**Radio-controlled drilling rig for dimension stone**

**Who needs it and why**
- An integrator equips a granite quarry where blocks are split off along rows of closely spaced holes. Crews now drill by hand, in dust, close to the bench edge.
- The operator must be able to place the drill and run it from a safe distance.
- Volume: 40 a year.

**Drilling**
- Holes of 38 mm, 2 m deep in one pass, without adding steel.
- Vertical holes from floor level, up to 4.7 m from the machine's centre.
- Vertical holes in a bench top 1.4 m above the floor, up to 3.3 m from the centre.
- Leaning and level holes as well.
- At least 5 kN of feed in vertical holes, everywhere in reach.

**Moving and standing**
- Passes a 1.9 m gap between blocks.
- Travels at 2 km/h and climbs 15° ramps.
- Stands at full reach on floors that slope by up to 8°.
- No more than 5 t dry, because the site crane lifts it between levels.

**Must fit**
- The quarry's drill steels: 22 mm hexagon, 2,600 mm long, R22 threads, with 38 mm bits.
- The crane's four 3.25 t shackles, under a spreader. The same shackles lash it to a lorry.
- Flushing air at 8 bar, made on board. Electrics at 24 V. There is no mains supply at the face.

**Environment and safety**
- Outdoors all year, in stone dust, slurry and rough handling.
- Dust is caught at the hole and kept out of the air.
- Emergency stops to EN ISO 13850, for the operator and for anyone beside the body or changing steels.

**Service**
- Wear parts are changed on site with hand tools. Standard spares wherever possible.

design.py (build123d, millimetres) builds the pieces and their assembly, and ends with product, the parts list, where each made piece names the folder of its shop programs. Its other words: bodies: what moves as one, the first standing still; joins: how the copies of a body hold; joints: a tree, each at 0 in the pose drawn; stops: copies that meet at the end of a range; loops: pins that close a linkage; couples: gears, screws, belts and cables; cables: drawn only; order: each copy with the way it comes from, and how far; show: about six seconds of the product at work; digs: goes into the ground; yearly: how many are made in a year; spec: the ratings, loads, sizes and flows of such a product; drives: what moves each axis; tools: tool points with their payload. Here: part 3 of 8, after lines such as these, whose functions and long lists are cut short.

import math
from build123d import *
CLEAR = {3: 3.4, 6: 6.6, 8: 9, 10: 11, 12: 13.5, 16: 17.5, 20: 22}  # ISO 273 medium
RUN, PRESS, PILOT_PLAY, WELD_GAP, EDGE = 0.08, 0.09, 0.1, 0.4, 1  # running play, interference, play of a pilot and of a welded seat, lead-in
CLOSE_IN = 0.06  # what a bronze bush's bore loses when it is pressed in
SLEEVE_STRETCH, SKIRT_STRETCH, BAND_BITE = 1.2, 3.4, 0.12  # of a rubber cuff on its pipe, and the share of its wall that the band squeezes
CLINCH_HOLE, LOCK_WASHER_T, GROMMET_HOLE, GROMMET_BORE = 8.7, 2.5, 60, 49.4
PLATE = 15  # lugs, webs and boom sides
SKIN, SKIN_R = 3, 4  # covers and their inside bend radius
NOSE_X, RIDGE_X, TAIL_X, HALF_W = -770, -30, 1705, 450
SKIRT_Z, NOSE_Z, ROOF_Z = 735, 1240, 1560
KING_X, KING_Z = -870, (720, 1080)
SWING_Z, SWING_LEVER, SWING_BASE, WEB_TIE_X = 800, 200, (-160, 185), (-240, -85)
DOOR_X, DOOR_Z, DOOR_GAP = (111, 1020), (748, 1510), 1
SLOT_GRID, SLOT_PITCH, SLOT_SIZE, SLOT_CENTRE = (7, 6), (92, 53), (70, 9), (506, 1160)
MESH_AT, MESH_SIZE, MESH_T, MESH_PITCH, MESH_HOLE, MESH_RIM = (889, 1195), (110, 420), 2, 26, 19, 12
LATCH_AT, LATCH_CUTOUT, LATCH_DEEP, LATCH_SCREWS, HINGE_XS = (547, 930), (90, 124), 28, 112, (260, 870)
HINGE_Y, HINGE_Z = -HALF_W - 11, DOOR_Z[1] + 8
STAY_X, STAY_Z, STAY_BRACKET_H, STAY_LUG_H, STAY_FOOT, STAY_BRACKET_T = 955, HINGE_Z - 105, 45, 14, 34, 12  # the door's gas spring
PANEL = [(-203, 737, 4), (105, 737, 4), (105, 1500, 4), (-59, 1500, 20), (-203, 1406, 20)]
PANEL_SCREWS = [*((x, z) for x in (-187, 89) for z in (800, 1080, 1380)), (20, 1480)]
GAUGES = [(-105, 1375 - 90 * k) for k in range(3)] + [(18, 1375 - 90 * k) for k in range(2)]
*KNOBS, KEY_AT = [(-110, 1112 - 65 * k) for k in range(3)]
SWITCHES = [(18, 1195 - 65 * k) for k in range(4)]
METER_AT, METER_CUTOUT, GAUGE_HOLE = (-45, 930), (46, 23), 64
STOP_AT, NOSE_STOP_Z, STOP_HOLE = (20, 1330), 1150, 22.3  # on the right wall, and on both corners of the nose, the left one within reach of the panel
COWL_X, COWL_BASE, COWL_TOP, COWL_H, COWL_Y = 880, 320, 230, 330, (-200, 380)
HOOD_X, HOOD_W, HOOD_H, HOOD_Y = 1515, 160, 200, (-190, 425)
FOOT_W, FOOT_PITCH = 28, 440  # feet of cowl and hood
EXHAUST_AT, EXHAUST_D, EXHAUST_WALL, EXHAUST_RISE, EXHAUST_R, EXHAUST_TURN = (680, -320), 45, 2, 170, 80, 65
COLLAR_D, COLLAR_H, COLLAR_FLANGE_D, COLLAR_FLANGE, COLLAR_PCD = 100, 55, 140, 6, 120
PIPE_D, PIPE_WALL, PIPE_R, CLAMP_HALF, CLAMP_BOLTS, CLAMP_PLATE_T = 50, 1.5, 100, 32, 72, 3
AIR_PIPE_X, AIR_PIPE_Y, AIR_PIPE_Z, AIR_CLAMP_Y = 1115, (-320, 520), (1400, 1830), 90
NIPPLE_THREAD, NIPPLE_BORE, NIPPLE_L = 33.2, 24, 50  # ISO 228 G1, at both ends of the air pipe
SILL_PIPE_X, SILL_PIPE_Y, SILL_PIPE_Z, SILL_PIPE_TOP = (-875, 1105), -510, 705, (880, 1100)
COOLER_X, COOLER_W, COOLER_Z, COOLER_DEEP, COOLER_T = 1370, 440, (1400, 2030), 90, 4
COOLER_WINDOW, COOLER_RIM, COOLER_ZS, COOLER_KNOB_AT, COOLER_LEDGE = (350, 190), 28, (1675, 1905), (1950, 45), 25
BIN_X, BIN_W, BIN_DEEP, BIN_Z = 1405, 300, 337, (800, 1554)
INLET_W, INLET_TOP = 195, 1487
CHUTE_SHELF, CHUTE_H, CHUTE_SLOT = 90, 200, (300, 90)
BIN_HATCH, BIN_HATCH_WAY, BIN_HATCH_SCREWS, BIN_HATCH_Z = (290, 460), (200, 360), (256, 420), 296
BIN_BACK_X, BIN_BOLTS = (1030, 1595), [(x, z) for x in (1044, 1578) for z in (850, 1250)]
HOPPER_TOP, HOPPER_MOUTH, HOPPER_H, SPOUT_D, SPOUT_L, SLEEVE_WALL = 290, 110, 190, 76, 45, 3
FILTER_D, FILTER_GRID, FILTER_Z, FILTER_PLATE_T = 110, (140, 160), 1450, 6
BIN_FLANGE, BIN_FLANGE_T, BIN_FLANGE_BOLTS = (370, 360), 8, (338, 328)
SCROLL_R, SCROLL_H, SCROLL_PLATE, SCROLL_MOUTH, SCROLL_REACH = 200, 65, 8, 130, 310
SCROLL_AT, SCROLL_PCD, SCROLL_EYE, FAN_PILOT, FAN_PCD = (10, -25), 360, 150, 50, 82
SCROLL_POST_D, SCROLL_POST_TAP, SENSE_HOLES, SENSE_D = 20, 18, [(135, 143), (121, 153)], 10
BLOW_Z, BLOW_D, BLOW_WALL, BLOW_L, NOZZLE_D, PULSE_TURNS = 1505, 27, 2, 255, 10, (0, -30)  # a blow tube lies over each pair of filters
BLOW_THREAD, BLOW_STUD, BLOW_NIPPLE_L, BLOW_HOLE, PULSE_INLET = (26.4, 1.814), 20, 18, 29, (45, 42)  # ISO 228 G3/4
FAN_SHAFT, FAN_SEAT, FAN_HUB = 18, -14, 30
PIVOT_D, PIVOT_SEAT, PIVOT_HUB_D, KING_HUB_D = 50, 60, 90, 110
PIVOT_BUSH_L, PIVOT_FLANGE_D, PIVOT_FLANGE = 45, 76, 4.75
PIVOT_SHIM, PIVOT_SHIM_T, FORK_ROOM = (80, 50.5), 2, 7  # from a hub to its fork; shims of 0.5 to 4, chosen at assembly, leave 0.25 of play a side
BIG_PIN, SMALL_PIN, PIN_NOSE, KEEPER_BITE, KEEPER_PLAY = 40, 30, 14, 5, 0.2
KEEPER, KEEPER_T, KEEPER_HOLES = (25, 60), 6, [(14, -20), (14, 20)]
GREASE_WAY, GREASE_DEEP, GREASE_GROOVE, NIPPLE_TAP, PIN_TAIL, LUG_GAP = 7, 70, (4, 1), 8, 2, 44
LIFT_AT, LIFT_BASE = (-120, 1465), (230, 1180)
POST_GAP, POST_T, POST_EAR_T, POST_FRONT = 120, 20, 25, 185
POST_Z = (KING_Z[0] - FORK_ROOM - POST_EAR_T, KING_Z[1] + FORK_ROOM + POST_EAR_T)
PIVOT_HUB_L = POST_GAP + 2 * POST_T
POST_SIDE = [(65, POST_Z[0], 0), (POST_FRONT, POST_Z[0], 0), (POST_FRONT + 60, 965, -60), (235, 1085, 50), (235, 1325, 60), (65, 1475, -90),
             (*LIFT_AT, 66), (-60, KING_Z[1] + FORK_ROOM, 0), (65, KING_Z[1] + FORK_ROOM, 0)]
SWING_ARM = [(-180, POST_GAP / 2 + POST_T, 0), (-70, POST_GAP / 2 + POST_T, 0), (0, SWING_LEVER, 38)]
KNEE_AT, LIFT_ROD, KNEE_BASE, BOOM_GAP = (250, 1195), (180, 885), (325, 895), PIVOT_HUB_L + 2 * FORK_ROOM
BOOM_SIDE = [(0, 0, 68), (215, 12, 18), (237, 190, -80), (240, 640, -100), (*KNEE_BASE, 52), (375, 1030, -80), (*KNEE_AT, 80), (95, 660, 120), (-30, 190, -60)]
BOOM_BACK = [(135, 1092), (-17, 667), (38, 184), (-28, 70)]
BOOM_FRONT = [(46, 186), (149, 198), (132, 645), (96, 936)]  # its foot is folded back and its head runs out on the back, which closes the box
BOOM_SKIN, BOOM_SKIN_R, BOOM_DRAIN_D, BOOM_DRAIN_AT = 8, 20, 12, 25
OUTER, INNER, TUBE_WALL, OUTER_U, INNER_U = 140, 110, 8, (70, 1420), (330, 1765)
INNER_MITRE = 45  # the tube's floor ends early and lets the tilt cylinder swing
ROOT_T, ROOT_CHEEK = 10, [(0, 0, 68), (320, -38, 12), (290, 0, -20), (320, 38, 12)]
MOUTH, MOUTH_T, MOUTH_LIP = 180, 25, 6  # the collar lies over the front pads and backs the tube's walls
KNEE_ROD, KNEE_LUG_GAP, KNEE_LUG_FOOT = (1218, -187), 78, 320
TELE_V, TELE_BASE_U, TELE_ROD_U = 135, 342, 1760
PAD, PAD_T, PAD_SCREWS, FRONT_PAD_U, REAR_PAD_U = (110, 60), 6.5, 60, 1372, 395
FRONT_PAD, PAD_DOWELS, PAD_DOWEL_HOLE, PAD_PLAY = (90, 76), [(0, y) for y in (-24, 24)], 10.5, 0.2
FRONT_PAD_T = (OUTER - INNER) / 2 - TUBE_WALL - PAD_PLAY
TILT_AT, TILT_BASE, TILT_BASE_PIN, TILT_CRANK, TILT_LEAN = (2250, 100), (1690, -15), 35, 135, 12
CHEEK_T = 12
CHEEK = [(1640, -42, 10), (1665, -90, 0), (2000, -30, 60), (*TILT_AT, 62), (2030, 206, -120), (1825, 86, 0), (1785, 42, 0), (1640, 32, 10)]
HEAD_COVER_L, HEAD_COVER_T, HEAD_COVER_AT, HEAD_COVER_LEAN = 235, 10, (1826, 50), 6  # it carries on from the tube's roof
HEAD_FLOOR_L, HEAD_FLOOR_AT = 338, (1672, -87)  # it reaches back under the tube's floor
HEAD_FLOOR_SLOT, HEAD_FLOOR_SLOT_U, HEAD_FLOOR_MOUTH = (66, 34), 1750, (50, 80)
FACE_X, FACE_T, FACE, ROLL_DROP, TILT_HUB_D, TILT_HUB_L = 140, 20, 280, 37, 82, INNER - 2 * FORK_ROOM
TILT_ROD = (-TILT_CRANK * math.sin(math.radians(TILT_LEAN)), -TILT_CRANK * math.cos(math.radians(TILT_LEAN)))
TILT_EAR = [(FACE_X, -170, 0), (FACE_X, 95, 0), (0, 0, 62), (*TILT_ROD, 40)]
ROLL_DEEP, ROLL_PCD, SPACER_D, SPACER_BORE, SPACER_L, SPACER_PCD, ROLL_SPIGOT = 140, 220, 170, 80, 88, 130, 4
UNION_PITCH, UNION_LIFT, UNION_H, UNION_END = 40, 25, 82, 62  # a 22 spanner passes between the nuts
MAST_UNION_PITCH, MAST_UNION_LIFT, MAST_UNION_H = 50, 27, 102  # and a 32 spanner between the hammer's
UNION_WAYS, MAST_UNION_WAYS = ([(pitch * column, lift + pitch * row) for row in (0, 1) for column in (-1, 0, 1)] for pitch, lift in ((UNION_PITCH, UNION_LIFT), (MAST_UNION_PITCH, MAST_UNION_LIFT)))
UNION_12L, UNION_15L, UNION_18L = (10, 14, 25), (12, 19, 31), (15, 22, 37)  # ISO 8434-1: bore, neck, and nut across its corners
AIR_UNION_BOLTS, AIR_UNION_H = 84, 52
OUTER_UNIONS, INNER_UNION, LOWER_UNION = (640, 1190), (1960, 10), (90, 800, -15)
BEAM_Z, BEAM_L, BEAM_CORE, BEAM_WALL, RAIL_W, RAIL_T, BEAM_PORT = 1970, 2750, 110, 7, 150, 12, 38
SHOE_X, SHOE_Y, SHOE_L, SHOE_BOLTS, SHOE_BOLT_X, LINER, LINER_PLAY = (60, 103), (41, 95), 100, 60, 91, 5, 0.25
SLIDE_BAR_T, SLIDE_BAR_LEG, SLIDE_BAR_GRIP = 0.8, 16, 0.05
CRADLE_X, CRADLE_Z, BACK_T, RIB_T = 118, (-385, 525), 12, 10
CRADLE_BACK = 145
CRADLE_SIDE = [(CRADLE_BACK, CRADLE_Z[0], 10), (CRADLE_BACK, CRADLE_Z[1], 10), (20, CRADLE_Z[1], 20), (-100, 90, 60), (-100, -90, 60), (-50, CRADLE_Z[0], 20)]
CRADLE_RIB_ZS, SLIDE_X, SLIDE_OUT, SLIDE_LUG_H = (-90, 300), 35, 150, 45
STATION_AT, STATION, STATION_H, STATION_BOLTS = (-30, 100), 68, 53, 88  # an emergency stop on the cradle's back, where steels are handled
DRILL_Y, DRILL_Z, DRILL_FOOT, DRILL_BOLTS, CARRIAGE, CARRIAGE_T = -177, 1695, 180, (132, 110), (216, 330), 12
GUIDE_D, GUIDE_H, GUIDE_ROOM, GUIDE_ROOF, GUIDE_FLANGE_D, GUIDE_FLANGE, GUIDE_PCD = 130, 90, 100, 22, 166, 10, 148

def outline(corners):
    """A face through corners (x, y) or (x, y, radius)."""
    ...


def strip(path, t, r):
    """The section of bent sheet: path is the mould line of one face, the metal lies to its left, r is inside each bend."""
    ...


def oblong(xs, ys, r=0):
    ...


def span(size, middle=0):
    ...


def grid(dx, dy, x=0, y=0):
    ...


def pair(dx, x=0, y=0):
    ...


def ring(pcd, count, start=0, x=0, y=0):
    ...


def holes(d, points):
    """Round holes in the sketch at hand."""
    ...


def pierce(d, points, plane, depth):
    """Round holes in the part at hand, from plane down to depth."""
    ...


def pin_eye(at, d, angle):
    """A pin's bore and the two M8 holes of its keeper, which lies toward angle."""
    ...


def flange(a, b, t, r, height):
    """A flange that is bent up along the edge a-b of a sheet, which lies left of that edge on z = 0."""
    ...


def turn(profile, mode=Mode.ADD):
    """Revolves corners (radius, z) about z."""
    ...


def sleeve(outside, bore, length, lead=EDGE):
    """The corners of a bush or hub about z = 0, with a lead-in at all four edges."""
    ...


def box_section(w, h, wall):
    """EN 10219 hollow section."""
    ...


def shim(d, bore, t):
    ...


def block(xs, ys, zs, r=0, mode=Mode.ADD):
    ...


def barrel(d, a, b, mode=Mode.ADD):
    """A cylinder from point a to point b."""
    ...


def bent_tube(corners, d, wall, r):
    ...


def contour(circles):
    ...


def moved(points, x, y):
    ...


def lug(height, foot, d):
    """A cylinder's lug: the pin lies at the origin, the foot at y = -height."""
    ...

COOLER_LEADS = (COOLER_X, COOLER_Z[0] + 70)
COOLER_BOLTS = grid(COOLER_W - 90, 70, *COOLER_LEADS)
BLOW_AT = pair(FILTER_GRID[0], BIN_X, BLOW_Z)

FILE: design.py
def make_door_mesh():
    with BuildPart() as mesh:
        with BuildSketch():
            RectangleRounded(MESH_SIZE[0] + 2 * MESH_RIM, MESH_SIZE[1] + 2 * MESH_RIM, 8)
            with GridLocations(MESH_PITCH, MESH_PITCH, MESH_SIZE[0] // MESH_PITCH, MESH_SIZE[1] // MESH_PITCH):
                Rectangle(MESH_HOLE * 0.8, MESH_HOLE * 0.8, rotation=45, mode=Mode.SUBTRACT)
        extrude(amount=-MESH_T)
    return mesh.part


def make_hinge_wall_leaf():
    """The hinge's axis is x; this leaf is welded to the wall, above the door."""
    wall = -HALF_W - HINGE_Y
    with BuildPart() as leaf:
        barrel(7.9, (-40, 0, 0), (40, 0, 0))
        for xs in ((-40, -20), (20, 40)):
            barrel(14, (xs[0], 0, 0), (xs[1], 0, 0))
            block(xs, (0, wall), (-2, 4))
        block(span(80), (wall - 3, wall), (0, 22))
    return leaf.part


def make_hinge_door_leaf():
    face = -HALF_W - DOOR_GAP - SKIN - HINGE_Y
    with BuildPart() as leaf:
        barrel(14, (-19.7, 0, 0), (19.7, 0, 0))
        block(span(39.4), (face - 4, face), (-40, -3))
        barrel(8, (-20, 0, 0), (20, 0, 0), Mode.SUBTRACT)
    return leaf.part


def make_latch_case():
    w, h = LATCH_CUTOUT
    with BuildPart() as case:
        block(span(LATCH_SCREWS + 20), span(h + 14), (-SKIN - 6, -SKIN), 12)
        block(span(w - 0.6), span(h - 0.6), (-LATCH_DEEP - 3, 2), 12)
        block(span(w - 20), span(h - 34), (-LATCH_DEEP, 2), 6, Mode.SUBTRACT)
        pierce(12, [(0, 0)], Plane.XY, LATCH_DEEP + 3)
        pierce(6, pair(LATCH_SCREWS), Plane.XY.offset(-SKIN), 6)
    return case.part


def make_latch_handle():
    """Two fingers hook behind its bar to pull the door open."""
    behind, back = -2 * SKIN - DOOR_GAP, -LATCH_DEEP - 3.1
    with BuildPart() as handle:
        block(span(18), span(62), (-8, 0), 6)
        barrel(16, (0, 0, 0.1 - LATCH_DEEP), (0, 0, -8))
        barrel(11.9, (0, 0, back - 4), (0, 0, -8))
        extrude(Plane.YZ * strip([(12, back), (-70, back), (-84, behind), (-112, behind)], 4, 2), 10, both=True)
    return handle.part


def stay_lug(height):
    """The pin lies at the origin, the foot at x = -height."""
    with BuildPart() as plate:
        with BuildSketch():
            add(contour([(-height, STAY_FOOT / 2, 0), (-height, -STAY_FOOT / 2, 0), (0, 0, 12)]))
            holes(6, [(0, 0)])
        extrude(amount=STAY_BRACKET_T)
    return plate.part


def make_stay_bracket():
    return stay_lug(STAY_BRACKET_H)


def make_stay_lug():
    return stay_lug(STAY_LUG_H)


# The gas spring's pin: ISO 7379 shoulder screw 8 x 12, M6
STAY_PIN_D = 8  # shoulder diameter, h8
STAY_PIN_L = 12  # shoulder length, +0.25 / 0
STAY_PIN_M = 6  # thread, major diameter
STAY_PIN_PITCH = 1  # thread pitch
STAY_PIN_B = 11  # thread length below the shoulder, neck included
STAY_PIN_NECK = 4.58  # neck diameter between thread and shoulder
STAY_PIN_NECKW = 2.6  # neck length, without thread
STAY_PIN_RELIEF = 2  # grinding relief under the head, where the shoulder doesn't guide
STAY_PIN_HEAD = 13  # head diameter
STAY_PIN_K = 5.5  # head height
STAY_PIN_HEX = 4  # hexagon socket, across flats
STAY_PIN_SOCKET = 3.3  # socket depth


def make_stay_pin_screw():
    down = (Align.CENTER, Align.CENTER, Align.MAX)
    with BuildPart() as screw:
        with Locations((0, 0, STAY_PIN_L + STAY_PIN_K)):
            Cylinder(STAY_PIN_HEAD / 2, STAY_PIN_K, align=down)
        chamfer(screw.edges().group_by(Axis.Z)[-1], 0.04 * STAY_PIN_HEAD)
        with BuildSketch(Plane.XY.offset(STAY_PIN_L + STAY_PIN_K)):
            RegularPolygon(STAY_PIN_HEX / 2, 6, major_radius=False)
        extrude(amount=-STAY_PIN_SOCKET, mode=Mode.SUBTRACT)
        with Locations((0, 0, STAY_PIN_L)):
            Cylinder(0.47 * STAY_PIN_D, STAY_PIN_RELIEF, align=down)
        with Locations((0, 0, STAY_PIN_L - STAY_PIN_RELIEF)):
            Cylinder(STAY_PIN_D / 2, STAY_PIN_L - STAY_PIN_RELIEF, align=down)  # the ground shoulder
        chamfer(screw.edges().group_by(Axis.Z)[0], 0.03 * STAY_PIN_D)
        Cylinder(STAY_PIN_NECK / 2, STAY_PIN_NECKW, align=down)
        with Locations((0, 0, -STAY_PIN_NECKW)):
            Cylinder(STAY_PIN_M / 2, STAY_PIN_B - STAY_PIN_NECKW, align=down)  # the thread, at its major diameter
        chamfer(screw.edges().group_by(Axis.Z)[0], 0.6 * STAY_PIN_PITCH)
    return screw.part


def make_gauge_panel():
    with BuildPart() as panel:
        with BuildSketch():
            add(outline(PANEL))
            holes(GAUGE_HOLE, GAUGES)
            holes(16.5, KNOBS)
            holes(STOP_HOLE, [KEY_AT])
            holes(12.5, SWITCHES)
            holes(CLEAR[6], PANEL_SCREWS)
            with Locations(METER_AT):
                Rectangle(*METER_CUTOUT, mode=Mode.SUBTRACT)
        extrude(amount=SKIN)
    return panel.part


def make_gauge():
    with BuildPart() as gauge:
        turn([(0, -48), (7, -48), (7, -30), (31.5, -30), (31.5, 0), (38, 0), (38, 5), (34, 9), (31, 9), (31, 5), (0, 5)])
        with Locations(Location((0, 0, 5.5), (0, 0, 40)) * Pos(0, 10)):
            Box(3, 32, 1)
    return gauge.part


def make_knob_valve():
    with BuildPart() as valve:
        turn([(0, -45), (8, -45), (8, 0), (22, 0), (22, 4), (13, 6), (15, 28), (12, 32), (0, 32)])
    return valve.part


def make_switch():
    with BuildPart() as switch:
        turn([(0, -30), (6, -30), (6, 0), (7, 0), (7, 12), (3, 13), (4, 30), (0, 32)])
        block(span(44), span(20), (0, 2), 3)
    return switch.part


def make_key_switch():
    with BuildPart() as switch:
        turn([(0, -45), (11, -45), (11, 0), (16, 0), (14, 8), (0, 8)])
        extrude(Plane.YZ * outline([(-4, 8), (4, 8), (12, 18, 4), (12, 38, 8), (-12, 38, 8), (-12, 18, 4)]), 1.5, both=True)  # key
    return switch.part


def make_hour_meter():
    w, h = METER_CUTOUT
    with BuildPart() as meter:
        block(span(w + 10), span(h + 8), (0, 4), 2)
        block(span(w - 0.4), span(h - 0.4), (-35, 0))
        extrude(Plane.XZ * outline([(-w / 2 - 0.5, -SKIN - 0.1), (-w / 2 + 1, -9), (w / 2 - 1, -9), (w / 2 + 0.5, -SKIN - 0.1)]), 4, both=True)
    return meter.part


def make_stop_button():
    with BuildPart() as button:
        turn([(0, -45), (11, -45), (11, 0), (15, 0), (15, 11), (9, 11), (9, 20), (20, 22), (20, 34, 4), (0, 39)])
    return button.part


def make_stop_station():
    with BuildPart() as box:
        block(span(STATION), span(STATION), (0, STATION_H), 6)
        block(span(24), span(STATION_BOLTS + 18), (0, 4), 6)
        barrel(20, (-STATION / 2, 0, 20), (-STATION / 2 - 20, 0, 20))  # gland
        pierce(CLEAR[6], ring(STATION_BOLTS, 2, 90), Plane.XY.offset(4), 4)
    return box.part


def make_stop_station_head():
    with BuildPart() as button:
        turn([(0, 0), (15, 0), (15, 11), (9, 11), (9, 20), (20, 22), (20, 34, 4), (0, 39)])
    return button.part


def hat(base, top, height, foot=FOOT_W):
    """The mould line of a hood with a foot on each side."""
    return [(-base / 2 - foot, 0), (-base / 2, 0), (-top / 2, height), (top / 2, height), (base / 2, 0), (base / 2 + foot, 0)]


def hood_half(base, top, height, ys):
    """Too deep for the brake in one piece: two halves are welded along the top."""
    with BuildPart() as half:
        extrude(Plane.XZ * strip([*hat(base, top, height)[:3], (0, height)], SKIN, SKIN_R), (ys[1] - ys[0]) / 2, both=True)
        pierce(CLEAR[6], grid(base + FOOT_W + 6, FOOT_PITCH)[:2], Plane.XY.offset(SKIN), SKIN)
    return half.part


def hood_end(base, top, height):
    with BuildPart() as end:
        extrude(outline([(-base / 2, 0), (base / 2, 0), (top / 2, height, SKIN_R), (-top / 2, height, SKIN_R)]), SKIN)
    return end.part


def make_cowl_half():
    return hood_half(COWL_BASE, COWL_TOP, COWL_H, COWL_Y)


def make_cowl_end():
    return hood_end(COWL_BASE, COWL_TOP, COWL_H)


def make_cowl_grille():
    """The cowl's far end lets in the engine's air."""
    with BuildPart() as grille:
        add(hood_end(COWL_BASE, COWL_TOP, COWL_H))
        with BuildSketch(), Locations((0, COWL_H / 2)), GridLocations(SLOT_PITCH[0], 2 * SLOT_SIZE[1], 2, 15):
            SlotOverall(*SLOT_SIZE)
        extrude(amount=SKIN, mode=Mode.SUBTRACT)
    return grille.part


def make_outlet_hood_half():
    return hood_half(HOOD_W, HOOD_W, HOOD_H, HOOD_Y)


def make_outlet_hood_end():
    return hood_end(HOOD_W, HOOD_W, HOOD_H)


def make_exhaust_collar():
    bore = (EXHAUST_D + WELD_GAP) / 2
    with BuildPart() as collar:
        turn([(bore, 0), (COLLAR_FLANGE_D / 2, 0), (COLLAR_FLANGE_D / 2, COLLAR_FLANGE), (COLLAR_D / 2, COLLAR_FLANGE), (COLLAR_D / 2, COLLAR_H - 4), (COLLAR_D / 2 - 4, COLLAR_H), (bore, COLLAR_H)])
        pierce(CLEAR[6], ring(COLLAR_PCD, 3, 5), Plane.XY.offset(COLLAR_FLANGE), COLLAR_FLANGE)
    return collar.part


EXHAUST_PATH = [(0, 0, -40), (0, 0, EXHAUST_RISE + 40), tuple(Vector(0, 0, EXHAUST_RISE + 40) + Vector(0, 0, 105).rotate(Axis.Y, EXHAUST_TURN))]
AIR_PIPE_PATH = [(0, AIR_PIPE_Y[0], AIR_PIPE_Z[0]), *[(0, y, ROOF_Z + CLAMP_HALF) for y in AIR_PIPE_Y], (0, AIR_PIPE_Y[1], AIR_PIPE_Z[1])]
SILL_PIPE_PATH = [(SILL_PIPE_X[0], 0, SILL_PIPE_TOP[0]), *[(x, 0, SILL_PIPE_Z) for x in SILL_PIPE_X], (SILL_PIPE_X[1], 0, SILL_PIPE_TOP[1])]
ELBOW_PATH = [(-GUIDE_ROOM / 2, 0, 0), (-200, 0, 0), (-200, 180, 0)]


def make_exhaust_pipe():
    return bent_tube(EXHAUST_PATH, EXHAUST_D, EXHAUST_WALL, EXHAUST_R)


def make_air_pipe():
    return bent_tube(AIR_PIPE_PATH, PIPE_D, PIPE_WALL, PIPE_R)


def make_pipe_nipple():
    """A weld-on reducer; the hose's swivel nut screws on to it."""
    r, bore = PIPE_D / 2, NIPPLE_BORE / 2
    with BuildPart() as nipple:
        extrude(Plane.XY.offset(20) * outline(ring(47, 6)), 12)
        turn([(0, 0), (r, 0), (r, 6), (20, 20), (NIPPLE_THREAD / 2, 20), (NIPPLE_THREAD / 2, NIPPLE_L), (0, NIPPLE_L)])
        turn([(0, 0), (r - PIPE_WALL, 0), (bore, 20), (bore, NIPPLE_L), (0, NIPPLE_L)], Mode.SUBTRACT)
    return nipple.part


def make_sill_pipe():
    return bent_tube(SILL_PIPE_PATH, PIPE_D, PIPE_WALL, PIPE_R)


def make_clamp_half():
    """DIN 3015: the pipe lies along y through the origin."""
    with BuildPart() as half:
        block(span(CLAMP_BOLTS + 18), span(30), (0.5, CLAMP_HALF), 3)
        barrel(PIPE_D, (0, -20, 0), (0, 20, 0), Mode.SUBTRACT)
        pierce(CLEAR[6], pair(CLAMP_BOLTS), Plane.XY.offset(CLAMP_HALF), CLAMP_HALF)
    return half.part


def make_clamp_plate():
    with BuildPart() as plate:
        with BuildSketch():
            RectangleRounded(CLAMP_BOLTS + 18, 30, 3)
            holes(CLEAR[6], pair(CLAMP_BOLTS))
        extrude(amount=CLAMP_PLATE_T)
    return plate.part


COOLER_SCREWS = [(x, z) for z in COOLER_ZS for x in span(COOLER_WINDOW[0] + 30)]


def make_cooler_frame():
    x, top = COOLER_W / 2 - SKIN_R - COOLER_T, COOLER_Z[1] - SKIN_R - COOLER_T
    with BuildPart() as frame:
        with BuildSketch():
            add(oblong((-x, x), (COOLER_Z[0], top)))
            with Locations(*[(0, z) for z in COOLER_ZS]):
                RectangleRounded(*COOLER_WINDOW, 8, mode=Mode.SUBTRACT)
            holes(CLEAR[10], moved(COOLER_BOLTS, -COOLER_X, 0))
            holes(CLEAR[8], COOLER_SCREWS)
            holes(GROMMET_HOLE + 16, [(0, COOLER_LEADS[1])])
        extrude(amount=COOLER_T)
        for a, b in (((x, COOLER_Z[0]), (x, top - 1)), ((x - 1, top), (1 - x, top)), ((-x, top - 1), (-x, COOLER_Z[0]))):
            flange(a, b, COOLER_T, SKIN_R, COOLER_DEEP)
        pierce(6, [COOLER_KNOB_AT], Plane.YZ.offset(COOLER_T - COOLER_W / 2), COOLER_T)
    return frame.part


def make_cooler_ledge():
    """Stiffens the frame between its two windows."""
    with BuildPart() as ledge:
        extrude(outline([(-COOLER_WINDOW[0] / 2, 0), (-COOLER_WINDOW[0] / 2, -COOLER_LEDGE, 6), (COOLER_WINDOW[0] / 2, -COOLER_LEDGE, 6), (COOLER_WINDOW[0] / 2, 0)]), COOLER_T / 2, both=True)
    return ledge.part

def make_cooler():
    w, h = COOLER_WINDOW
    with BuildPart() as cooler:
        block(span(w + 2 * COOLER_RIM), span(h + 24), (0, 65), 5)
        extrude([oblong(span(w - 10), span(8, y)) for y in range(-80, 81, 16)], 5, mode=Mode.SUBTRACT)
        barrel(h, (0, 0, 65), (0, 0, 110))  # 24 V fan
        barrel(80, (0, 0, 110), (0, 0, 135))
        pierce(8, pair(w + 30), -Plane.XY, 16)
    return cooler.part


def wing_screw(length):
    """DIN 316, M6."""
    with BuildPart() as screw:
        turn([(0, -length), (3, -length), (3, 0), (6.5, 0), (5, 8), (0, 8)])
        extrude(Plane.XZ * outline([(-5, 1), (5, 1), (16, 8, 3), (16, 17, 4), (7, 17, 3), (3, 7), (-3, 7), (-7, 17, 3), (-16, 17, 4), (-16, 8, 3)]), 1.5, both=True)
    return screw.part


def make_cooler_knob():
    """Steadies the upper core in its frame."""
    return wing_screw(20)


def make_wing_screw():
    return wing_screw(12)


# ---------------------------------------------------------------- dust collector; origin under the middle of its box, on the floor plate
BIN_Y = -HALF_W - SKIN - BIN_DEEP / 2
BIN_H = BIN_Z[1] - BIN_Z[0]
NOZZLE_ZS = span(FILTER_GRID[1], BIN_DEEP / 2 - BLOW_NIPPLE_L)
FILTER_SCREWS = [p for x, y in grid(*FILTER_GRID) for p in ring(FILTER_D + 22, 2, 45 if x * y < 0 else 135, x, y)]


def make_bin_back():
    with BuildPart() as back:
        with BuildSketch():
            left, right, low = *BIN_BACK_X, BIN_Z[0] - 20
            add(outline([(left, low, 8), (right, low, 8), (right, BIN_Z[1] - 60, 8), (BIN_X + BIN_W / 2 + 6, BIN_Z[1]), (BIN_X - BIN_W / 2 - 6, BIN_Z[1]),
                         (BIN_X - BIN_W / 2 - 6, INLET_TOP + 12), (left, INLET_TOP + 12, 8)]))
            holes(CLEAR[10], BIN_BOLTS)
            holes(BLOW_HOLE, BLOW_AT)
        extrude(amount=SKIN)
    return back.part


def make_bin_shell():
    x, y = BIN_W / 2, BIN_DEEP / 2
    with BuildPart() as shell:
        extrude(strip([(-x, -y), (x, -y), (x, y)], SKIN, SKIN_R), BIN_H)
        with BuildSketch(Plane.YZ.offset(x)), Locations((0, BIN_HATCH_Z)):
            RectangleRounded(*BIN_HATCH_WAY, 20)
        extrude(amount=-SKIN, mode=Mode.SUBTRACT)
        pierce(CLINCH_HOLE, grid(*BIN_HATCH_SCREWS, 0, BIN_HATCH_Z), Plane.YZ.offset(x), SKIN)
    return shell.part


def make_bin_hatch():
    """For clearing the hopper and brushing the filters."""
    with BuildPart() as hatch:
        with BuildSketch():
            RectangleRounded(*BIN_HATCH, 8)
            holes(CLEAR[6], grid(*BIN_HATCH_SCREWS))
        extrude(amount=SKIN)
    return hatch.part


def make_bin_side():
    with BuildPart() as side:
        with BuildSketch():
            add(oblong((SKIN - BIN_DEEP / 2, BIN_DEEP / 2), (0, BIN_H)))
            add(oblong(span(220), (300, 600), 20), mode=Mode.SUBTRACT)  # the air's way from the inlet box
            add(oblong(span(CHUTE_SLOT[0]), (0, CHUTE_SLOT[1])), mode=Mode.SUBTRACT)  # the cuttings' way to the hopper
        extrude(amount=SKIN)
    return side.part


def make_bin_floor():
    x, y = BIN_W / 2, BIN_DEEP / 2
    with BuildPart() as floor:
        with BuildSketch():
            add(outline([(-x - INLET_W, -y, 7), (x, -y, 7), (x, y), (-x - INLET_W, y)]))
            RectangleRounded(HOPPER_TOP - 16, HOPPER_TOP - 16, 10, mode=Mode.SUBTRACT)
            holes(GROMMET_HOLE, [(SILL_PIPE_X[1] - BIN_X, SILL_PIPE_Y - BIN_Y)])
        extrude(amount=-SKIN)
    return floor.part


def make_inlet_wall():
    x, y = BIN_W / 2, BIN_DEEP / 2
    with BuildPart() as wall:
        extrude(strip([(-x - INLET_W, y), (-x - INLET_W, 8 - y), (-x, 8 - y)], SKIN, SKIN_R), INLET_TOP - BIN_Z[0])
    return wall.part


def make_inlet_chute():
    """Cuttings that drop out of the air slide down it at 64 degrees, into the hopper."""
    front, y = SKIN - BIN_W / 2 - INLET_W, BIN_DEEP / 2
    with BuildPart() as chute:
        extrude(Plane.XZ.offset(-y) * strip([(front, CHUTE_H), (front + CHUTE_SHELF, CHUTE_H), (-BIN_W / 2 - SKIN, 0)], SKIN, SKIN_R), BIN_DEEP - 8 - SKIN - SKIN_R)
        pierce(PIPE_D + 2, [(SILL_PIPE_X[1] - BIN_X, SILL_PIPE_Y - BIN_Y)], Plane.XY.offset(CHUTE_H + SKIN), SKIN)
    return chute.part


def make_inlet_top():
    x, y = BIN_W / 2, BIN_DEEP / 2
    with BuildPart() as top:
        extrude(outline([(-x - INLET_W, y), (-x - INLET_W, 8 - y, 7), (-x, 8 - y), (-x, y)]), SKIN)
    return top.part


HOPPER_RUN = (HOPPER_TOP - HOPPER_MOUTH) / 2
HOPPER_SLANT, HOPPER_LEAN = math.hypot(HOPPER_RUN, HOPPER_H), math.degrees(math.atan2(HOPPER_RUN, HOPPER_H))


def make_hopper_side():
    with BuildPart() as side:
        extrude(outline([(-HOPPER_TOP / 2, 0), (-HOPPER_MOUTH / 2, -HOPPER_SLANT), (HOPPER_MOUTH / 2, -HOPPER_SLANT), (HOPPER_TOP / 2, 0)]), SKIN)
    return side.part


def make_hopper_mouth():
    with BuildPart() as plate:
        with BuildSketch():
            RectangleRounded(HOPPER_MOUTH + 16, HOPPER_MOUTH + 16, 5)
            holes(SPOUT_D - 6, [(0, 0)])
        extrude(amount=-SKIN)
    return plate.part


def make_spout():
    with BuildPart() as spout:
        with BuildSketch():
            Circle(SPOUT_D / 2)
            holes(SPOUT_D - 6, [(0, 0)])
        extrude(amount=-SPOUT_L)
    return spout.part


def make_dust_sleeve():
    """A flat rubber hose that the suction shuts and the dust's weight opens."""
    r = (SPOUT_D - SLEEVE_STRETCH) / 2
    with BuildPart() as hose:
        for wall, mode in ((SLEEVE_WALL, Mode.ADD), (0, Mode.SUBTRACT)):
            for x, z, a, b in ((0, -30, r, r), (-10, -130, 0.65 * r, 0.8 * r), (-45, -270, 1.25 * r, 3)):
                with BuildSketch(Plane.XY.offset(z)), Locations((x, 0)):
                    Ellipse(a + wall, b + wall)
            loft(ruled=True, mode=mode)
            barrel(2 * (r + wall), (0, 0, -30), (0, 0, 0), mode)
    return hose.part


def band_clamp(d):
    with BuildPart() as band:
        block((d / 2, d / 2 + 12), span(26), span(14), 3)
        barrel(d + 2, (0, 0, -6), (0, 0, 6))
        barrel(d, (0, 0, -8), (0, 0, 8), Mode.SUBTRACT)
    return band.part


def make_sleeve_band():
    return band_clamp(SPOUT_D - SLEEVE_STRETCH + 2 * SLEEVE_WALL * (1 - BAND_BITE))


def make_filter_plate():
    x, y = BIN_W / 2 - SKIN, BIN_DEEP / 2
    with BuildPart() as plate:
        with BuildSketch():
            add(outline([(-x, SKIN - y), (x, SKIN - y, SKIN_R), (x, y), (-x, y)]))
            holes(FILTER_D + 1, grid(*FILTER_GRID))
            holes(6, FILTER_SCREWS)
            holes(SENSE_D, SENSE_HOLES[:1])
        extrude(amount=-FILTER_PLATE_T)
    return plate.part


def make_filter():
    with BuildPart() as cartridge:
        with BuildSketch():
            Circle(FILTER_D / 2 + 7)
            SlotOverall(FILTER_D + 38, 22)
            holes(CLEAR[6], pair(FILTER_D + 22))
        extrude(amount=4)
        extrude(outline([(p.X, p.Y) for p in (Vector(FILTER_D / 2 - 9 * (k % 2), 0).rotate(Axis.Z, 10 * k) for k in range(36))]), -560)
        pierce(70, [(0, 0)], Plane.XY.offset(4), 550)
    return cartridge.part


def make_bin_flange():
    with BuildPart() as plate:
        with BuildSketch():
            add(oblong(span(BIN_FLANGE[0]), (BIN_DEEP / 2 + SKIN - BIN_FLANGE[1], BIN_DEEP / 2 + SKIN), 12))
            RectangleRounded(BIN_W - 2 * SKIN - 2, BIN_DEEP - 2 * SKIN - 8, 6, mode=Mode.SUBTRACT)
            holes(8, FLANGE_BOLTS)
        extrude(amount=BIN_FLANGE_T)
    return plate.part


FLANGE_BOLTS = grid(*BIN_FLANGE_BOLTS, 0, BIN_DEEP / 2 + SKIN - BIN_FLANGE[1] / 2)
SCROLL_BOLTS = ring(SCROLL_PCD, 4, 15)


def scroll_face(grow):
    """The fan's round case with its outlet toward +x."""
    r = SCROLL_R + grow
    return Face(Wire.make_circle(r)) + oblong((0, SCROLL_REACH), (-SCROLL_MOUTH / 2 - grow, SCROLL_MOUTH / 2 + grow))


def make_scroll_floor():
    with BuildPart() as floor:
        with BuildSketch():
            add(oblong(span(BIN_FLANGE[0]), (BIN_DEEP / 2 + SKIN - BIN_FLANGE[1], BIN_DEEP / 2 + SKIN), 12))
            with Locations(SCROLL_AT):
                add(scroll_face(6))
            holes(SCROLL_EYE, [SCROLL_AT])
            holes(SENSE_D, SENSE_HOLES)
            holes(CLEAR[8], FLANGE_BOLTS)
        extrude(amount=SCROLL_PLATE)
    return floor.part


SCROLL_GAP = math.degrees(math.asin(SCROLL_MOUTH / 2 / SCROLL_R))


def make_scroll_wall():
    with BuildPart() as wall:
        revolve((Plane.XZ * oblong((SCROLL_R - SKIN, SCROLL_R), (0, SCROLL_H))).rotate(Axis.Z, SCROLL_GAP), Axis.Z, 360 - 2 * SCROLL_GAP)
    return wall.part


def make_scroll_post():
    with BuildPart() as post:
        barrel(SCROLL_POST_D, (0, 0, 0), (0, 0, SCROLL_H))
        pierce(8, [(0, 0)], Plane.XY.offset(SCROLL_H), SCROLL_POST_TAP)
    return post.part


def make_scroll_lip():
    with BuildPart() as lip:
        extrude(oblong((SCROLL_R * math.cos(math.radians(SCROLL_GAP)), SCROLL_REACH), (0, SCROLL_H)), SKIN / 2, both=True)
    return lip.part


def make_fan_guard():
    with BuildPart() as guard:
        with BuildSketch():
            add(oblong(span(SCROLL_MOUTH + 2 * SKIN), (0, SCROLL_H)))
            with Locations((0, SCROLL_H / 2)), GridLocations(12, 0, 10, 1):
                SlotOverall(SCROLL_H - 12, 8, rotation=90, mode=Mode.SUBTRACT)
        extrude(amount=SKIN)
    return guard.part


def make_scroll_top():
    with BuildPart() as top:
        with BuildSketch():
            add(scroll_face(3))
            holes(FAN_PILOT + 0.5, [(0, 0)])
            holes(8, ring(FAN_PCD, 4, 45))
            holes(CLEAR[8], SCROLL_BOLTS)
        extrude(amount=SCROLL_PLATE)
    return top.part


def make_fan_motor():
    with BuildPart() as motor:
        turn([(11, -SCROLL_PLATE), (FAN_PILOT / 2, -SCROLL_PLATE), (FAN_PILOT / 2, 0), (54, 0), (54, 10), (33, 10), (33, 160, 6), (0, 160), (0, 60), (11, 60)])
        block(span(100), span(30), (10, 85), 8)
        block(span(30), span(100), (10, 85), 8)
        pierce(CLEAR[8], ring(FAN_PCD, 4, 45), Plane.XY.offset(10), 10)
        pierce(22, [(0, 0)], Plane.XY.offset(60), 60)
    return motor.part


FAN_KEY, FAN_END = ((FAN_SHAFT / 2 - 3.5, FAN_SHAFT / 2 + 2.5), span(6)), FAN_SEAT - FAN_HUB + 1  # DIN 6885, 6 x 6


def make_fan_shaft():
    r = FAN_SHAFT / 2 - 0.02
    with BuildPart() as shaft:
        turn([(0, 59.5), (10.95, 59.5), (10.95, FAN_SEAT), (r, FAN_SEAT), (r, FAN_END), (0, FAN_END)])
        block(*FAN_KEY, (FAN_END + 3, FAN_SEAT - 3))
        pierce(8, [(0, 0)], -Plane.XY.offset(FAN_END), 22)
    return shaft.part


def make_impeller():
    with BuildPart() as wheel:
        turn([(FAN_SHAFT / 2, 0), (150, 0), (150, -3), (22, -3), (22, -FAN_HUB), (FAN_SHAFT / 2, -FAN_HUB)])
        block((0, FAN_KEY[0][1] + 0.3), span(6.04), (-FAN_HUB, 0), mode=Mode.SUBTRACT)
        with PolarLocations(100, 10), Locations(Location((0, 0, -29), (0, 0, 25))):
            Box(90, 3, 52)
    return wheel.part


def make_filter_switch():
    """Feels the pressure on both sides of the filters, and calls for a pulse when they clog."""
    with BuildPart() as valve:
        block(span(90), span(30), (0, 4), 5)
        block(span(48), span(60), (4, 55), 8)
        barrel(32, (0, 0, 55), (0, 0, 95))
        pierce(CLEAR[6], pair(70), Plane.XY.offset(4), 4)
    return valve.part


def make_blow_nipple():
    """Its collar lies on z = 0, on the bin's back; the pulse valve's nut draws it tight from inside the housing."""
    with BuildPart() as nipple:
        extrude(outline(ring(42, 6)), 10)
        barrel(BLOW_THREAD[0], (0, 0, -BLOW_STUD), (0, 0, 0))
        barrel(BLOW_D, (0, 0, 10), (0, 0, BLOW_NIPPLE_L))
        pierce(19, [(0, 0)], Plane.XY.offset(BLOW_NIPPLE_L), BLOW_NIPPLE_L + BLOW_STUD)
    return nipple.part


def make_blow_tube():
    """Its two nozzles point to -y, each into a filter."""
    with BuildPart() as tube:
        with BuildSketch():
            Circle(BLOW_D / 2)
            holes(BLOW_D - 2 * BLOW_WALL, [(0, 0)])
        extrude(amount=BLOW_L)
        pierce(NOZZLE_D, [(0, z) for z in NOZZLE_ZS], Plane.XZ.offset(BLOW_D / 2), BLOW_D / 2)
    return tube.part


def make_blow_tube_cap():
    with BuildPart() as cap:
        with BuildSketch():
            Circle(BLOW_D / 2)
        extrude(amount=SKIN)
    return cap.part


def make_pulse_valve():
    """A diaphragm valve: its outlet's union nut stands on z = 0, its inlet points to -y."""
    reach, z = PULSE_INLET
    with BuildPart() as valve:
        extrude(outline(ring(46, 6)), 20)
        turn([(0, 20), (26, 20), (26, 62), (33, 62), (33, 72), (16, 74), (16, 115), (0, 115)])
        barrel(34, (0, 0, z), (0, -reach, z))
        pierce(BLOW_THREAD[0], [(0, 0)], -Plane.XY, 18)
    return valve.part


# ---------------------------------------------------------------- swing post and booms
KEEPER_TOWARD = {"king": 0, "lift": 60, "knee": 250, "tilt": 200, "lift base": 180, "lift rod": 100, "knee base": 115, "tilt base": 0, "tilt rod": -30, "swing rod": -135}


def make_post_side():
    with BuildPart() as side:
        with BuildSketch():
            add(contour(POST_SIDE))
            holes(PIVOT_HUB_D + WELD_GAP, [LIFT_AT])
            pin_eye(LIFT_BASE, BIG_PIN, KEEPER_TOWARD["lift base"])
        extrude(amount=POST_T / 2, both=True)
    return side.part


def make_post_ear():
    with BuildPart() as ear:
        with BuildSketch():
            add(contour([(0, 0, POST_GAP / 2), (POST_FRONT - PLATE, -POST_GAP / 2, 0), (POST_FRONT - PLATE, POST_GAP / 2, 0)]))
            pin_eye((0, 0), PIVOT_D, KEEPER_TOWARD["king"])
        extrude(amount=POST_EAR_T)
    return ear.part


def make_post_front():
    with BuildPart() as front:
        extrude(oblong(span(POST_GAP), POST_Z), PLATE)
    return front.part


def make_swing_arm():
    with BuildPart() as arm:
        with BuildSketch():
            add(contour(SWING_ARM))
            pin_eye((0, SWING_LEVER), SMALL_PIN, KEEPER_TOWARD["swing rod"])
        extrude(amount=PLATE / 2, both=True)
    return arm.part


def make_pivot_hub():
    with BuildPart() as hub:
        turn(sleeve(PIVOT_HUB_D, PIVOT_SEAT, PIVOT_HUB_L))
    return hub.part


def make_tilt_hub():
    with BuildPart() as hub:
        turn(sleeve(TILT_HUB_D, PIVOT_SEAT, TILT_HUB_L))
    return hub.part


def make_pivot_bush():
    """The flange stands on z = 0, the pressed part points to -z."""
    r, s, low = (PIVOT_SEAT + PRESS) / 2, (PIVOT_D + CLOSE_IN) / 2, -PIVOT_BUSH_L
    with BuildPart() as bush:
        turn([(s, low), (r - EDGE, low), (r, low + 2 * EDGE), (r, 0), (PIVOT_FLANGE_D / 2, 0), (PIVOT_FLANGE_D / 2, PIVOT_FLANGE), (s + EDGE, PIVOT_FLANGE), (s, PIVOT_FLANGE - EDGE)])
        revolve(Plane.XZ * oblong((0, s + GREASE_GROOVE[1]), span(GREASE_GROOVE[0], low / 2)), Axis.Z, mode=Mode.SUBTRACT)  # spreads the grease
    return bush.part


def make_pivot_shim():
    return shim(*PIVOT_SHIM, PIVOT_SHIM_T)


PIN_SIZES = {"King pin": (PIVOT_D, POST_Z[1] - POST_Z[0]), "Boom pin": (PIVOT_D, BOOM_GAP + 2 * PLATE), "Tilt pin": (PIVOT_D, INNER + 2 * CHEEK_T),
             "Lift base pin": (BIG_PIN, PIVOT_HUB_L), "Long ram pin": (BIG_PIN, BOOM_GAP + 2 * PLATE), "Knee rod pin": (BIG_PIN, KNEE_LUG_GAP + 2 * PLATE),
             "Tilt base pin": (TILT_BASE_PIN, INNER + 2 * CHEEK_T), "Short ram pin": (SMALL_PIN, LUG_GAP + 2 * PLATE)}
HUB_LENGTHS = {"King pin": KING_Z[1] - KING_Z[0], "Boom pin": PIVOT_HUB_L, "Tilt pin": TILT_HUB_L}


def grease_ways(kind):
    """Each as the z of its nipple and of its outlet. A hub's pin has one to the groove of each bush, a cylinder's pin one to the eye."""
    grip = PIN_SIZES[kind][1]
    if kind not in HUB_LENGTHS:
        return [(-grip - PIN_TAIL, min(grip / 2, GREASE_DEEP) - grip)]
    return list(zip((-grip - PIN_TAIL, PIN_NOSE), span(HUB_LENGTHS[kind] - PIVOT_BUSH_L, -grip / 2)))


def pin(kind):
    """A greased pin for a fork. Its keeper lies in a slot on z = 0, toward +x."""
    d, grip = PIN_SIZES[kind]
    r, end = (d - RUN) / 2, -grip - PIN_TAIL
    with BuildPart() as shaft:
        turn([(0, end), (r - 2 * EDGE, end), (r, end + 2 * EDGE), (r, PIN_NOSE - EDGE), (r - EDGE, PIN_NOSE), (0, PIN_NOSE)])
        block((d / 2 - KEEPER_BITE - KEEPER_PLAY, d), span(d), (-KEEPER_PLAY, KEEPER_T + KEEPER_PLAY), mode=Mode.SUBTRACT)
        for mouth, outlet in grease_ways(kind):
            inward = math.copysign(1, outlet - mouth)
            barrel(8, (0, 0, mouth), (0, 0, mouth + inward * NIPPLE_TAP), Mode.SUBTRACT)  # M8 x 1
            barrel(GREASE_WAY, (0, 0, mouth), (0, 0, outlet + inward * 4), Mode.SUBTRACT)
            barrel(4, (0, 0, outlet), (d, 0, outlet), Mode.SUBTRACT)
    return shaft.part


def make_king_pin():
    return pin("King pin")


def make_boom_pin():
    return pin("Boom pin")


def make_tilt_pin():
    return pin("Tilt pin")


def make_lift_base_pin():
    return pin("Lift base pin")


def make_long_ram_pin():
    return pin("Long ram pin")


def make_knee_rod_pin():
    return pin("Knee rod pin")


def make_tilt_base_pin():
    return pin("Tilt base pin")


def make_short_ram_pin():
    return pin("Short ram pin")


def make_keeper():
    with BuildPart() as keeper:
        with BuildSketch():
            add(oblong((0, KEEPER[0]), span(KEEPER[1]), 4))
            holes(CLEAR[8], KEEPER_HOLES)
        extrude(amount=KEEPER_T)
    return keeper.part


def make_boom_side():
    with BuildPart() as side:
        with BuildSketch():
            add(contour(BOOM_SIDE))
            pin_eye((0, 0), PIVOT_D, KEEPER_TOWARD["lift"])
            pin_eye(KNEE_AT, PIVOT_D, KEEPER_TOWARD["knee"])
            pin_eye(LIFT_ROD, BIG_PIN, KEEPER_TOWARD["lift rod"])
            pin_eye(KNEE_BASE, BIG_PIN, KEEPER_TOWARD["knee base"])
            holes(8, ring(UNION_PITCH, 2, LOWER_UNION[2] + 90, *LOWER_UNION[:2]))
        extrude(amount=PLATE / 2, both=True)
    return side.part


def make_boom_back():
    with BuildPart() as back:
        extrude(strip(BOOM_BACK, BOOM_SKIN, BOOM_SKIN_R), BOOM_GAP / 2, both=True)
    return back.part


def make_boom_front():
    """Its folded foot keeps the box square when the boom is slewed."""
    end, fold = (Vector(*p) for p in BOOM_FRONT[:2])
    with BuildPart() as front:
        extrude(strip(BOOM_FRONT, BOOM_SKIN, BOOM_SKIN_R), BOOM_GAP / 2, both=True)
        pierce(BOOM_DRAIN_D, [(BOOM_DRAIN_AT, 0)], Plane(end, x_dir=fold - end, z_dir=(fold - end).rotate(Axis.Z, -90)), BOOM_SKIN)  # vent and drain
    return front.part


def tube_faces(size):
    """The four outer faces of a square tube along x."""
    return [Plane(Rot(90 * k, 0, 0) * Pos(0, 0, size / 2)) for k in range(4)]


def make_outer_tube():
    with BuildPart() as tube:
        extrude(Plane.YZ.offset(OUTER_U[0]) * box_section(OUTER, OUTER, TUBE_WALL), OUTER_U[1] - OUTER_U[0])
        for face in tube_faces(OUTER):
            pierce(10, moved(PAD_DOWELS, FRONT_PAD_U, 0), face, TUBE_WALL)
        pierce(8, [(u, v) for u in OUTER_UNIONS for v in span(UNION_PITCH)], tube_faces(OUTER)[2], TUBE_WALL)
    return tube.part


def make_root_cheek():
    with BuildPart() as cheek:
        with BuildSketch():
            add(contour(ROOT_CHEEK))
            holes(PIVOT_HUB_D + WELD_GAP, [(0, 0)])
        extrude(amount=ROOT_T / 2, both=True)
    return cheek.part


def make_mouth_collar():
    with BuildPart() as collar:
        with BuildSketch():
            RectangleRounded(MOUTH, MOUTH, 24)
            RectangleRounded(OUTER + WELD_GAP, OUTER + WELD_GAP, 2 * TUBE_WALL, mode=Mode.SUBTRACT)
        extrude(amount=-MOUTH_T)
    return collar.part


def make_knee_lug():
    return lug(-KNEE_ROD[1] - OUTER / 2, KNEE_LUG_FOOT, BIG_PIN)


def make_telescope_base_lug():
    return lug(TELE_V - OUTER / 2, 210, SMALL_PIN)


def make_telescope_rod_lug():
    return lug(TELE_V - INNER / 2, 116, SMALL_PIN)


def make_slide_lug():
    return lug(SLIDE_LUG_H, 120, SMALL_PIN)


def make_front_pad():
    """Planed at assembly to suit its pair of tubes. Its whole back lies on the outer one; two bolt tips only keep it from sliding.
    They stay 3 off the inner tube: it is shimmed as it wears, and renewed at 2 of wear."""
    with BuildPart() as pad:
        extrude(oblong(span(FRONT_PAD[0]), span(FRONT_PAD[1]), 6), FRONT_PAD_T)
        pierce(PAD_DOWEL_HOLE, PAD_DOWELS, Plane.XY.offset(FRONT_PAD_T), FRONT_PAD_T)
    return pad.part


PAD_SINK = 1.5


def make_rear_pad():
    """Planed at assembly to suit its pair of tubes."""
    with BuildPart() as pad:
        extrude(oblong(span(PAD[0]), span(PAD[1]), 6), PAD_T)
        with Locations(*[(x, y, PAD_T) for x, y in pair(PAD_SCREWS)]):
            CounterSinkHole(CLEAR[6] / 2, 1.12 * 6 + PAD_SINK, counter_sink_angle=90)
    return pad.part


def make_inner_tube():
    with BuildPart() as tube:
        extrude(Plane.YZ.offset(INNER_U[0]) * box_section(INNER, INNER, TUBE_WALL), INNER_U[1] - INNER_U[0] + INNER)
        split(bisect_by=Plane((INNER_U[1], 0, 0), z_dir=Vector(-1, 0, 0).rotate(Axis.Z, -INNER_MITRE)))
        for face in tube_faces(INNER):
            pierce(6, pair(PAD_SCREWS, REAR_PAD_U), face, TUBE_WALL)
        pierce(TILT_BASE_PIN + 1, [TILT_BASE], tube_faces(INNER)[0], INNER)
    return tube.part


def make_head_cheek():
    with BuildPart() as cheek:
        with BuildSketch():
            add(contour(CHEEK))
            pin_eye(TILT_AT, PIVOT_D, KEEPER_TOWARD["tilt"])
            pin_eye(TILT_BASE, TILT_BASE_PIN, KEEPER_TOWARD["tilt base"])
            holes(8, ring(UNION_PITCH, 2, 90, *INNER_UNION))
        extrude(amount=CHEEK_T / 2, both=True)
    return cheek.part


def make_head_cover():
    with BuildPart() as cover:
        extrude(oblong((0, HEAD_COVER_L), span(INNER)), HEAD_COVER_T)
    return cover.part


def make_head_floor():
    """With the cover and the cheeks it leads the mast's roll into the tube. The tilt cylinder's plug and hoses pass its slot and its round mouth."""
    deep, wide = HEAD_FLOOR_MOUTH
    with BuildPart() as floor:
        with BuildSketch():
            add(oblong((0, HEAD_FLOOR_L), span(INNER)))
            with Locations((HEAD_FLOOR_SLOT_U - HEAD_FLOOR_AT[0], 0)):
                SlotOverall(*HEAD_FLOOR_SLOT, mode=Mode.SUBTRACT)
            with Locations((HEAD_FLOOR_L, 0)):
                SlotOverall(2 * deep, wide, mode=Mode.SUBTRACT)
        extrude(amount=HEAD_COVER_T)
    return floor.part


def union_block(pitch, height, ways, sizes):
    """Six bulkhead unions along x in one block."""
    with BuildPart() as unions:
        block(span(24), span(2 * pitch + 30), (0, height), 3)
        for (y, z), (bore, neck, nut) in zip(ways, sizes):
            barrel(neck, (-UNION_END, y, z), (UNION_END, y, z))
            for x in (-52, 22):
                extrude(Plane.YZ.offset(x) * outline(ring(nut, 6, 0, y, z)), 30)
            barrel(bore, (-UNION_END, y, z), (UNION_END, y, z), Mode.SUBTRACT)
        pierce(CLEAR[8], ring(pitch, 2, 90), Plane.XY.offset(height), height)
    return unions.part


def make_union_block():
    return union_block(UNION_PITCH, UNION_H, UNION_WAYS, [UNION_12L] * 6)


def make_mast_union_block():
    """The hammer's pressure and return go through its middle."""
    return union_block(MAST_UNION_PITCH, MAST_UNION_H, MAST_UNION_WAYS, [size for hammer in (UNION_15L, UNION_18L) for size in (UNION_12L, hammer, UNION_12L)])


def make_air_union():
    """The flushing air's bulkhead union, along x."""
    z = AIR_UNION_H / 2
    with BuildPart() as union:
        block(span(24), span(AIR_UNION_BOLTS + 18), (0, 12), 3)
        block(span(24), span(40), (0, AIR_UNION_H), 3)
        barrel(26, (-UNION_END, 0, z), (UNION_END, 0, z))
        for x in (-52, 27):
            extrude(Plane.YZ.offset(x) * outline(ring(37, 6, 0, 0, z)), 25)
        barrel(17, (-UNION_END, 0, z), (UNION_END, 0, z), Mode.SUBTRACT)
        pierce(CLEAR[8], ring(AIR_UNION_BOLTS, 2, 90), Plane.XY.offset(12), 12)
    return union.part


# ---------------------------------------------------------------- wrist and cradle
def make_tilt_ear():
    with BuildPart() as ear:
        with BuildSketch():
            add(contour(TILT_EAR))
            holes(TILT_HUB_D + WELD_GAP, [(0, 0)])
            pin_eye(TILT_ROD, SMALL_PIN, KEEPER_TOWARD["tilt rod"])
        extrude(amount=PLATE / 2, both=True)
    return ear.part


def make_tilt_face():
    with BuildPart() as face:
        with BuildSketch():
            RectangleRounded(FACE, FACE, 80)
            holes(CLEAR[16], ring(ROLL_PCD, 6))
            holes(40.4, [(0, 0)])  # the drive's pilot
        extrude(amount=-FACE_T)
    return face.part


def make_roll_case():
    """A worm slewing drive: its back lies on z = 0, its worm along x above it."""
    worm = (165, 70)
    with BuildPart() as case:
        turn([(0, -8), (20, -8), (20, 0), (140, 0), (145, 20), (145, 112), (128, 122), (100.1, 122), (100.1, 110), (120, 110), (120, 45), (0, 45)])
        barrel(100, (130, *worm), (-190, *worm))
        barrel(112, (-190, *worm), (-215, *worm))
        barrel(88, (-215, *worm), (-400, *worm))  # orbital motor
        block((-410, -340), span(70, worm[0]), span(96, worm[1]), 6)
        barrel(44, (-410, *worm), (-440, *worm))  # encoder
        barrel(240, (0, 0, 45), (0, 0, 110), Mode.SUBTRACT)
        pierce(16, ring(ROLL_PCD, 6), -Plane.XY, 32)
    return case.part


def make_roll_ring():
    with BuildPart() as output:
        turn([(0, 45.1), (119.9, 45.1), (119.9, 109.9), (100, 109.9), (100, ROLL_DEEP), (SPACER_BORE / 2 - 0.05, ROLL_DEEP), (SPACER_BORE / 2 - 0.05, ROLL_DEEP + 6), (0, ROLL_DEEP + 6)])
        pierce(16, ring(SPACER_PCD, 6), Plane.XY.offset(ROLL_DEEP), 36)
    return output.part


SPIGOT_D = 90


def make_roll_spacer():
    r, s, top = SPACER_D / 2, SPACER_BORE / 2, SPACER_L + ROLL_SPIGOT
    with BuildPart() as spacer:
        turn([(s + EDGE, 0), (r - EDGE, 0), (r, EDGE), (r, SPACER_L - EDGE), (r - EDGE, SPACER_L), (SPIGOT_D / 2, SPACER_L), (SPIGOT_D / 2, top - EDGE), (SPIGOT_D / 2 - EDGE, top), (s, top), (s, EDGE)])
        pierce(CLEAR[16], ring(SPACER_PCD, 6), Plane.XY.offset(SPACER_L), SPACER_L)
    return spacer.part


def make_cradle_side():
    with BuildPart() as side:
        with BuildSketch():
            add(outline(CRADLE_SIDE))
            holes(SPIGOT_D + 0.6, [(0, 0)])
            holes(CLEAR[16], ring(SPACER_PCD, 6))
        extrude(amount=PLATE)
    return side.part


def shoe_bolts(zs):
    return [(x, z + dz) for z in zs for x in span(2 * SHOE_BOLT_X) for dz in span(SHOE_BOLTS)]


CRADLE_SHOES = (CRADLE_Z[0] + SHOE_L / 2 + 10, CRADLE_Z[1] - SHOE_L / 2 - 10)
CARRIAGE_SHOES = span(CARRIAGE[1] - SHOE_L)


def make_cradle_back():
    with BuildPart() as back:
        with BuildSketch():
            add(oblong((-CARRIAGE[0] / 2, CRADLE_X), (CRADLE_Z[0] + 10, CRADLE_Z[1] - 10)))
            holes(CLEAR[10], shoe_bolts(CRADLE_SHOES))
            holes(6, ring(STATION_BOLTS, 2, 90, *STATION_AT))
        extrude(amount=-BACK_T)
    return back.part


def make_cradle_rib():
    y = SHOE_Y[1] + BACK_T
    with BuildPart() as rib:
        extrude(outline([(-95, y), (CRADLE_X, y), (CRADLE_X, CRADLE_BACK - 4), (-95, y + 12)]), RIB_T / 2, both=True)
    return rib.part


RAIL_Y = (BEAM_CORE / 2, BEAM_CORE / 2 + RAIL_T)
LINER_X, LINER_Y = (SHOE_X[0], RAIL_W / 2 + LINER), (RAIL_Y[0] - LINER, RAIL_Y[1] + LINER)
LINER_ROOM, SHOE_TAP = SLIDE_BAR_T + LINER_PLAY, 24
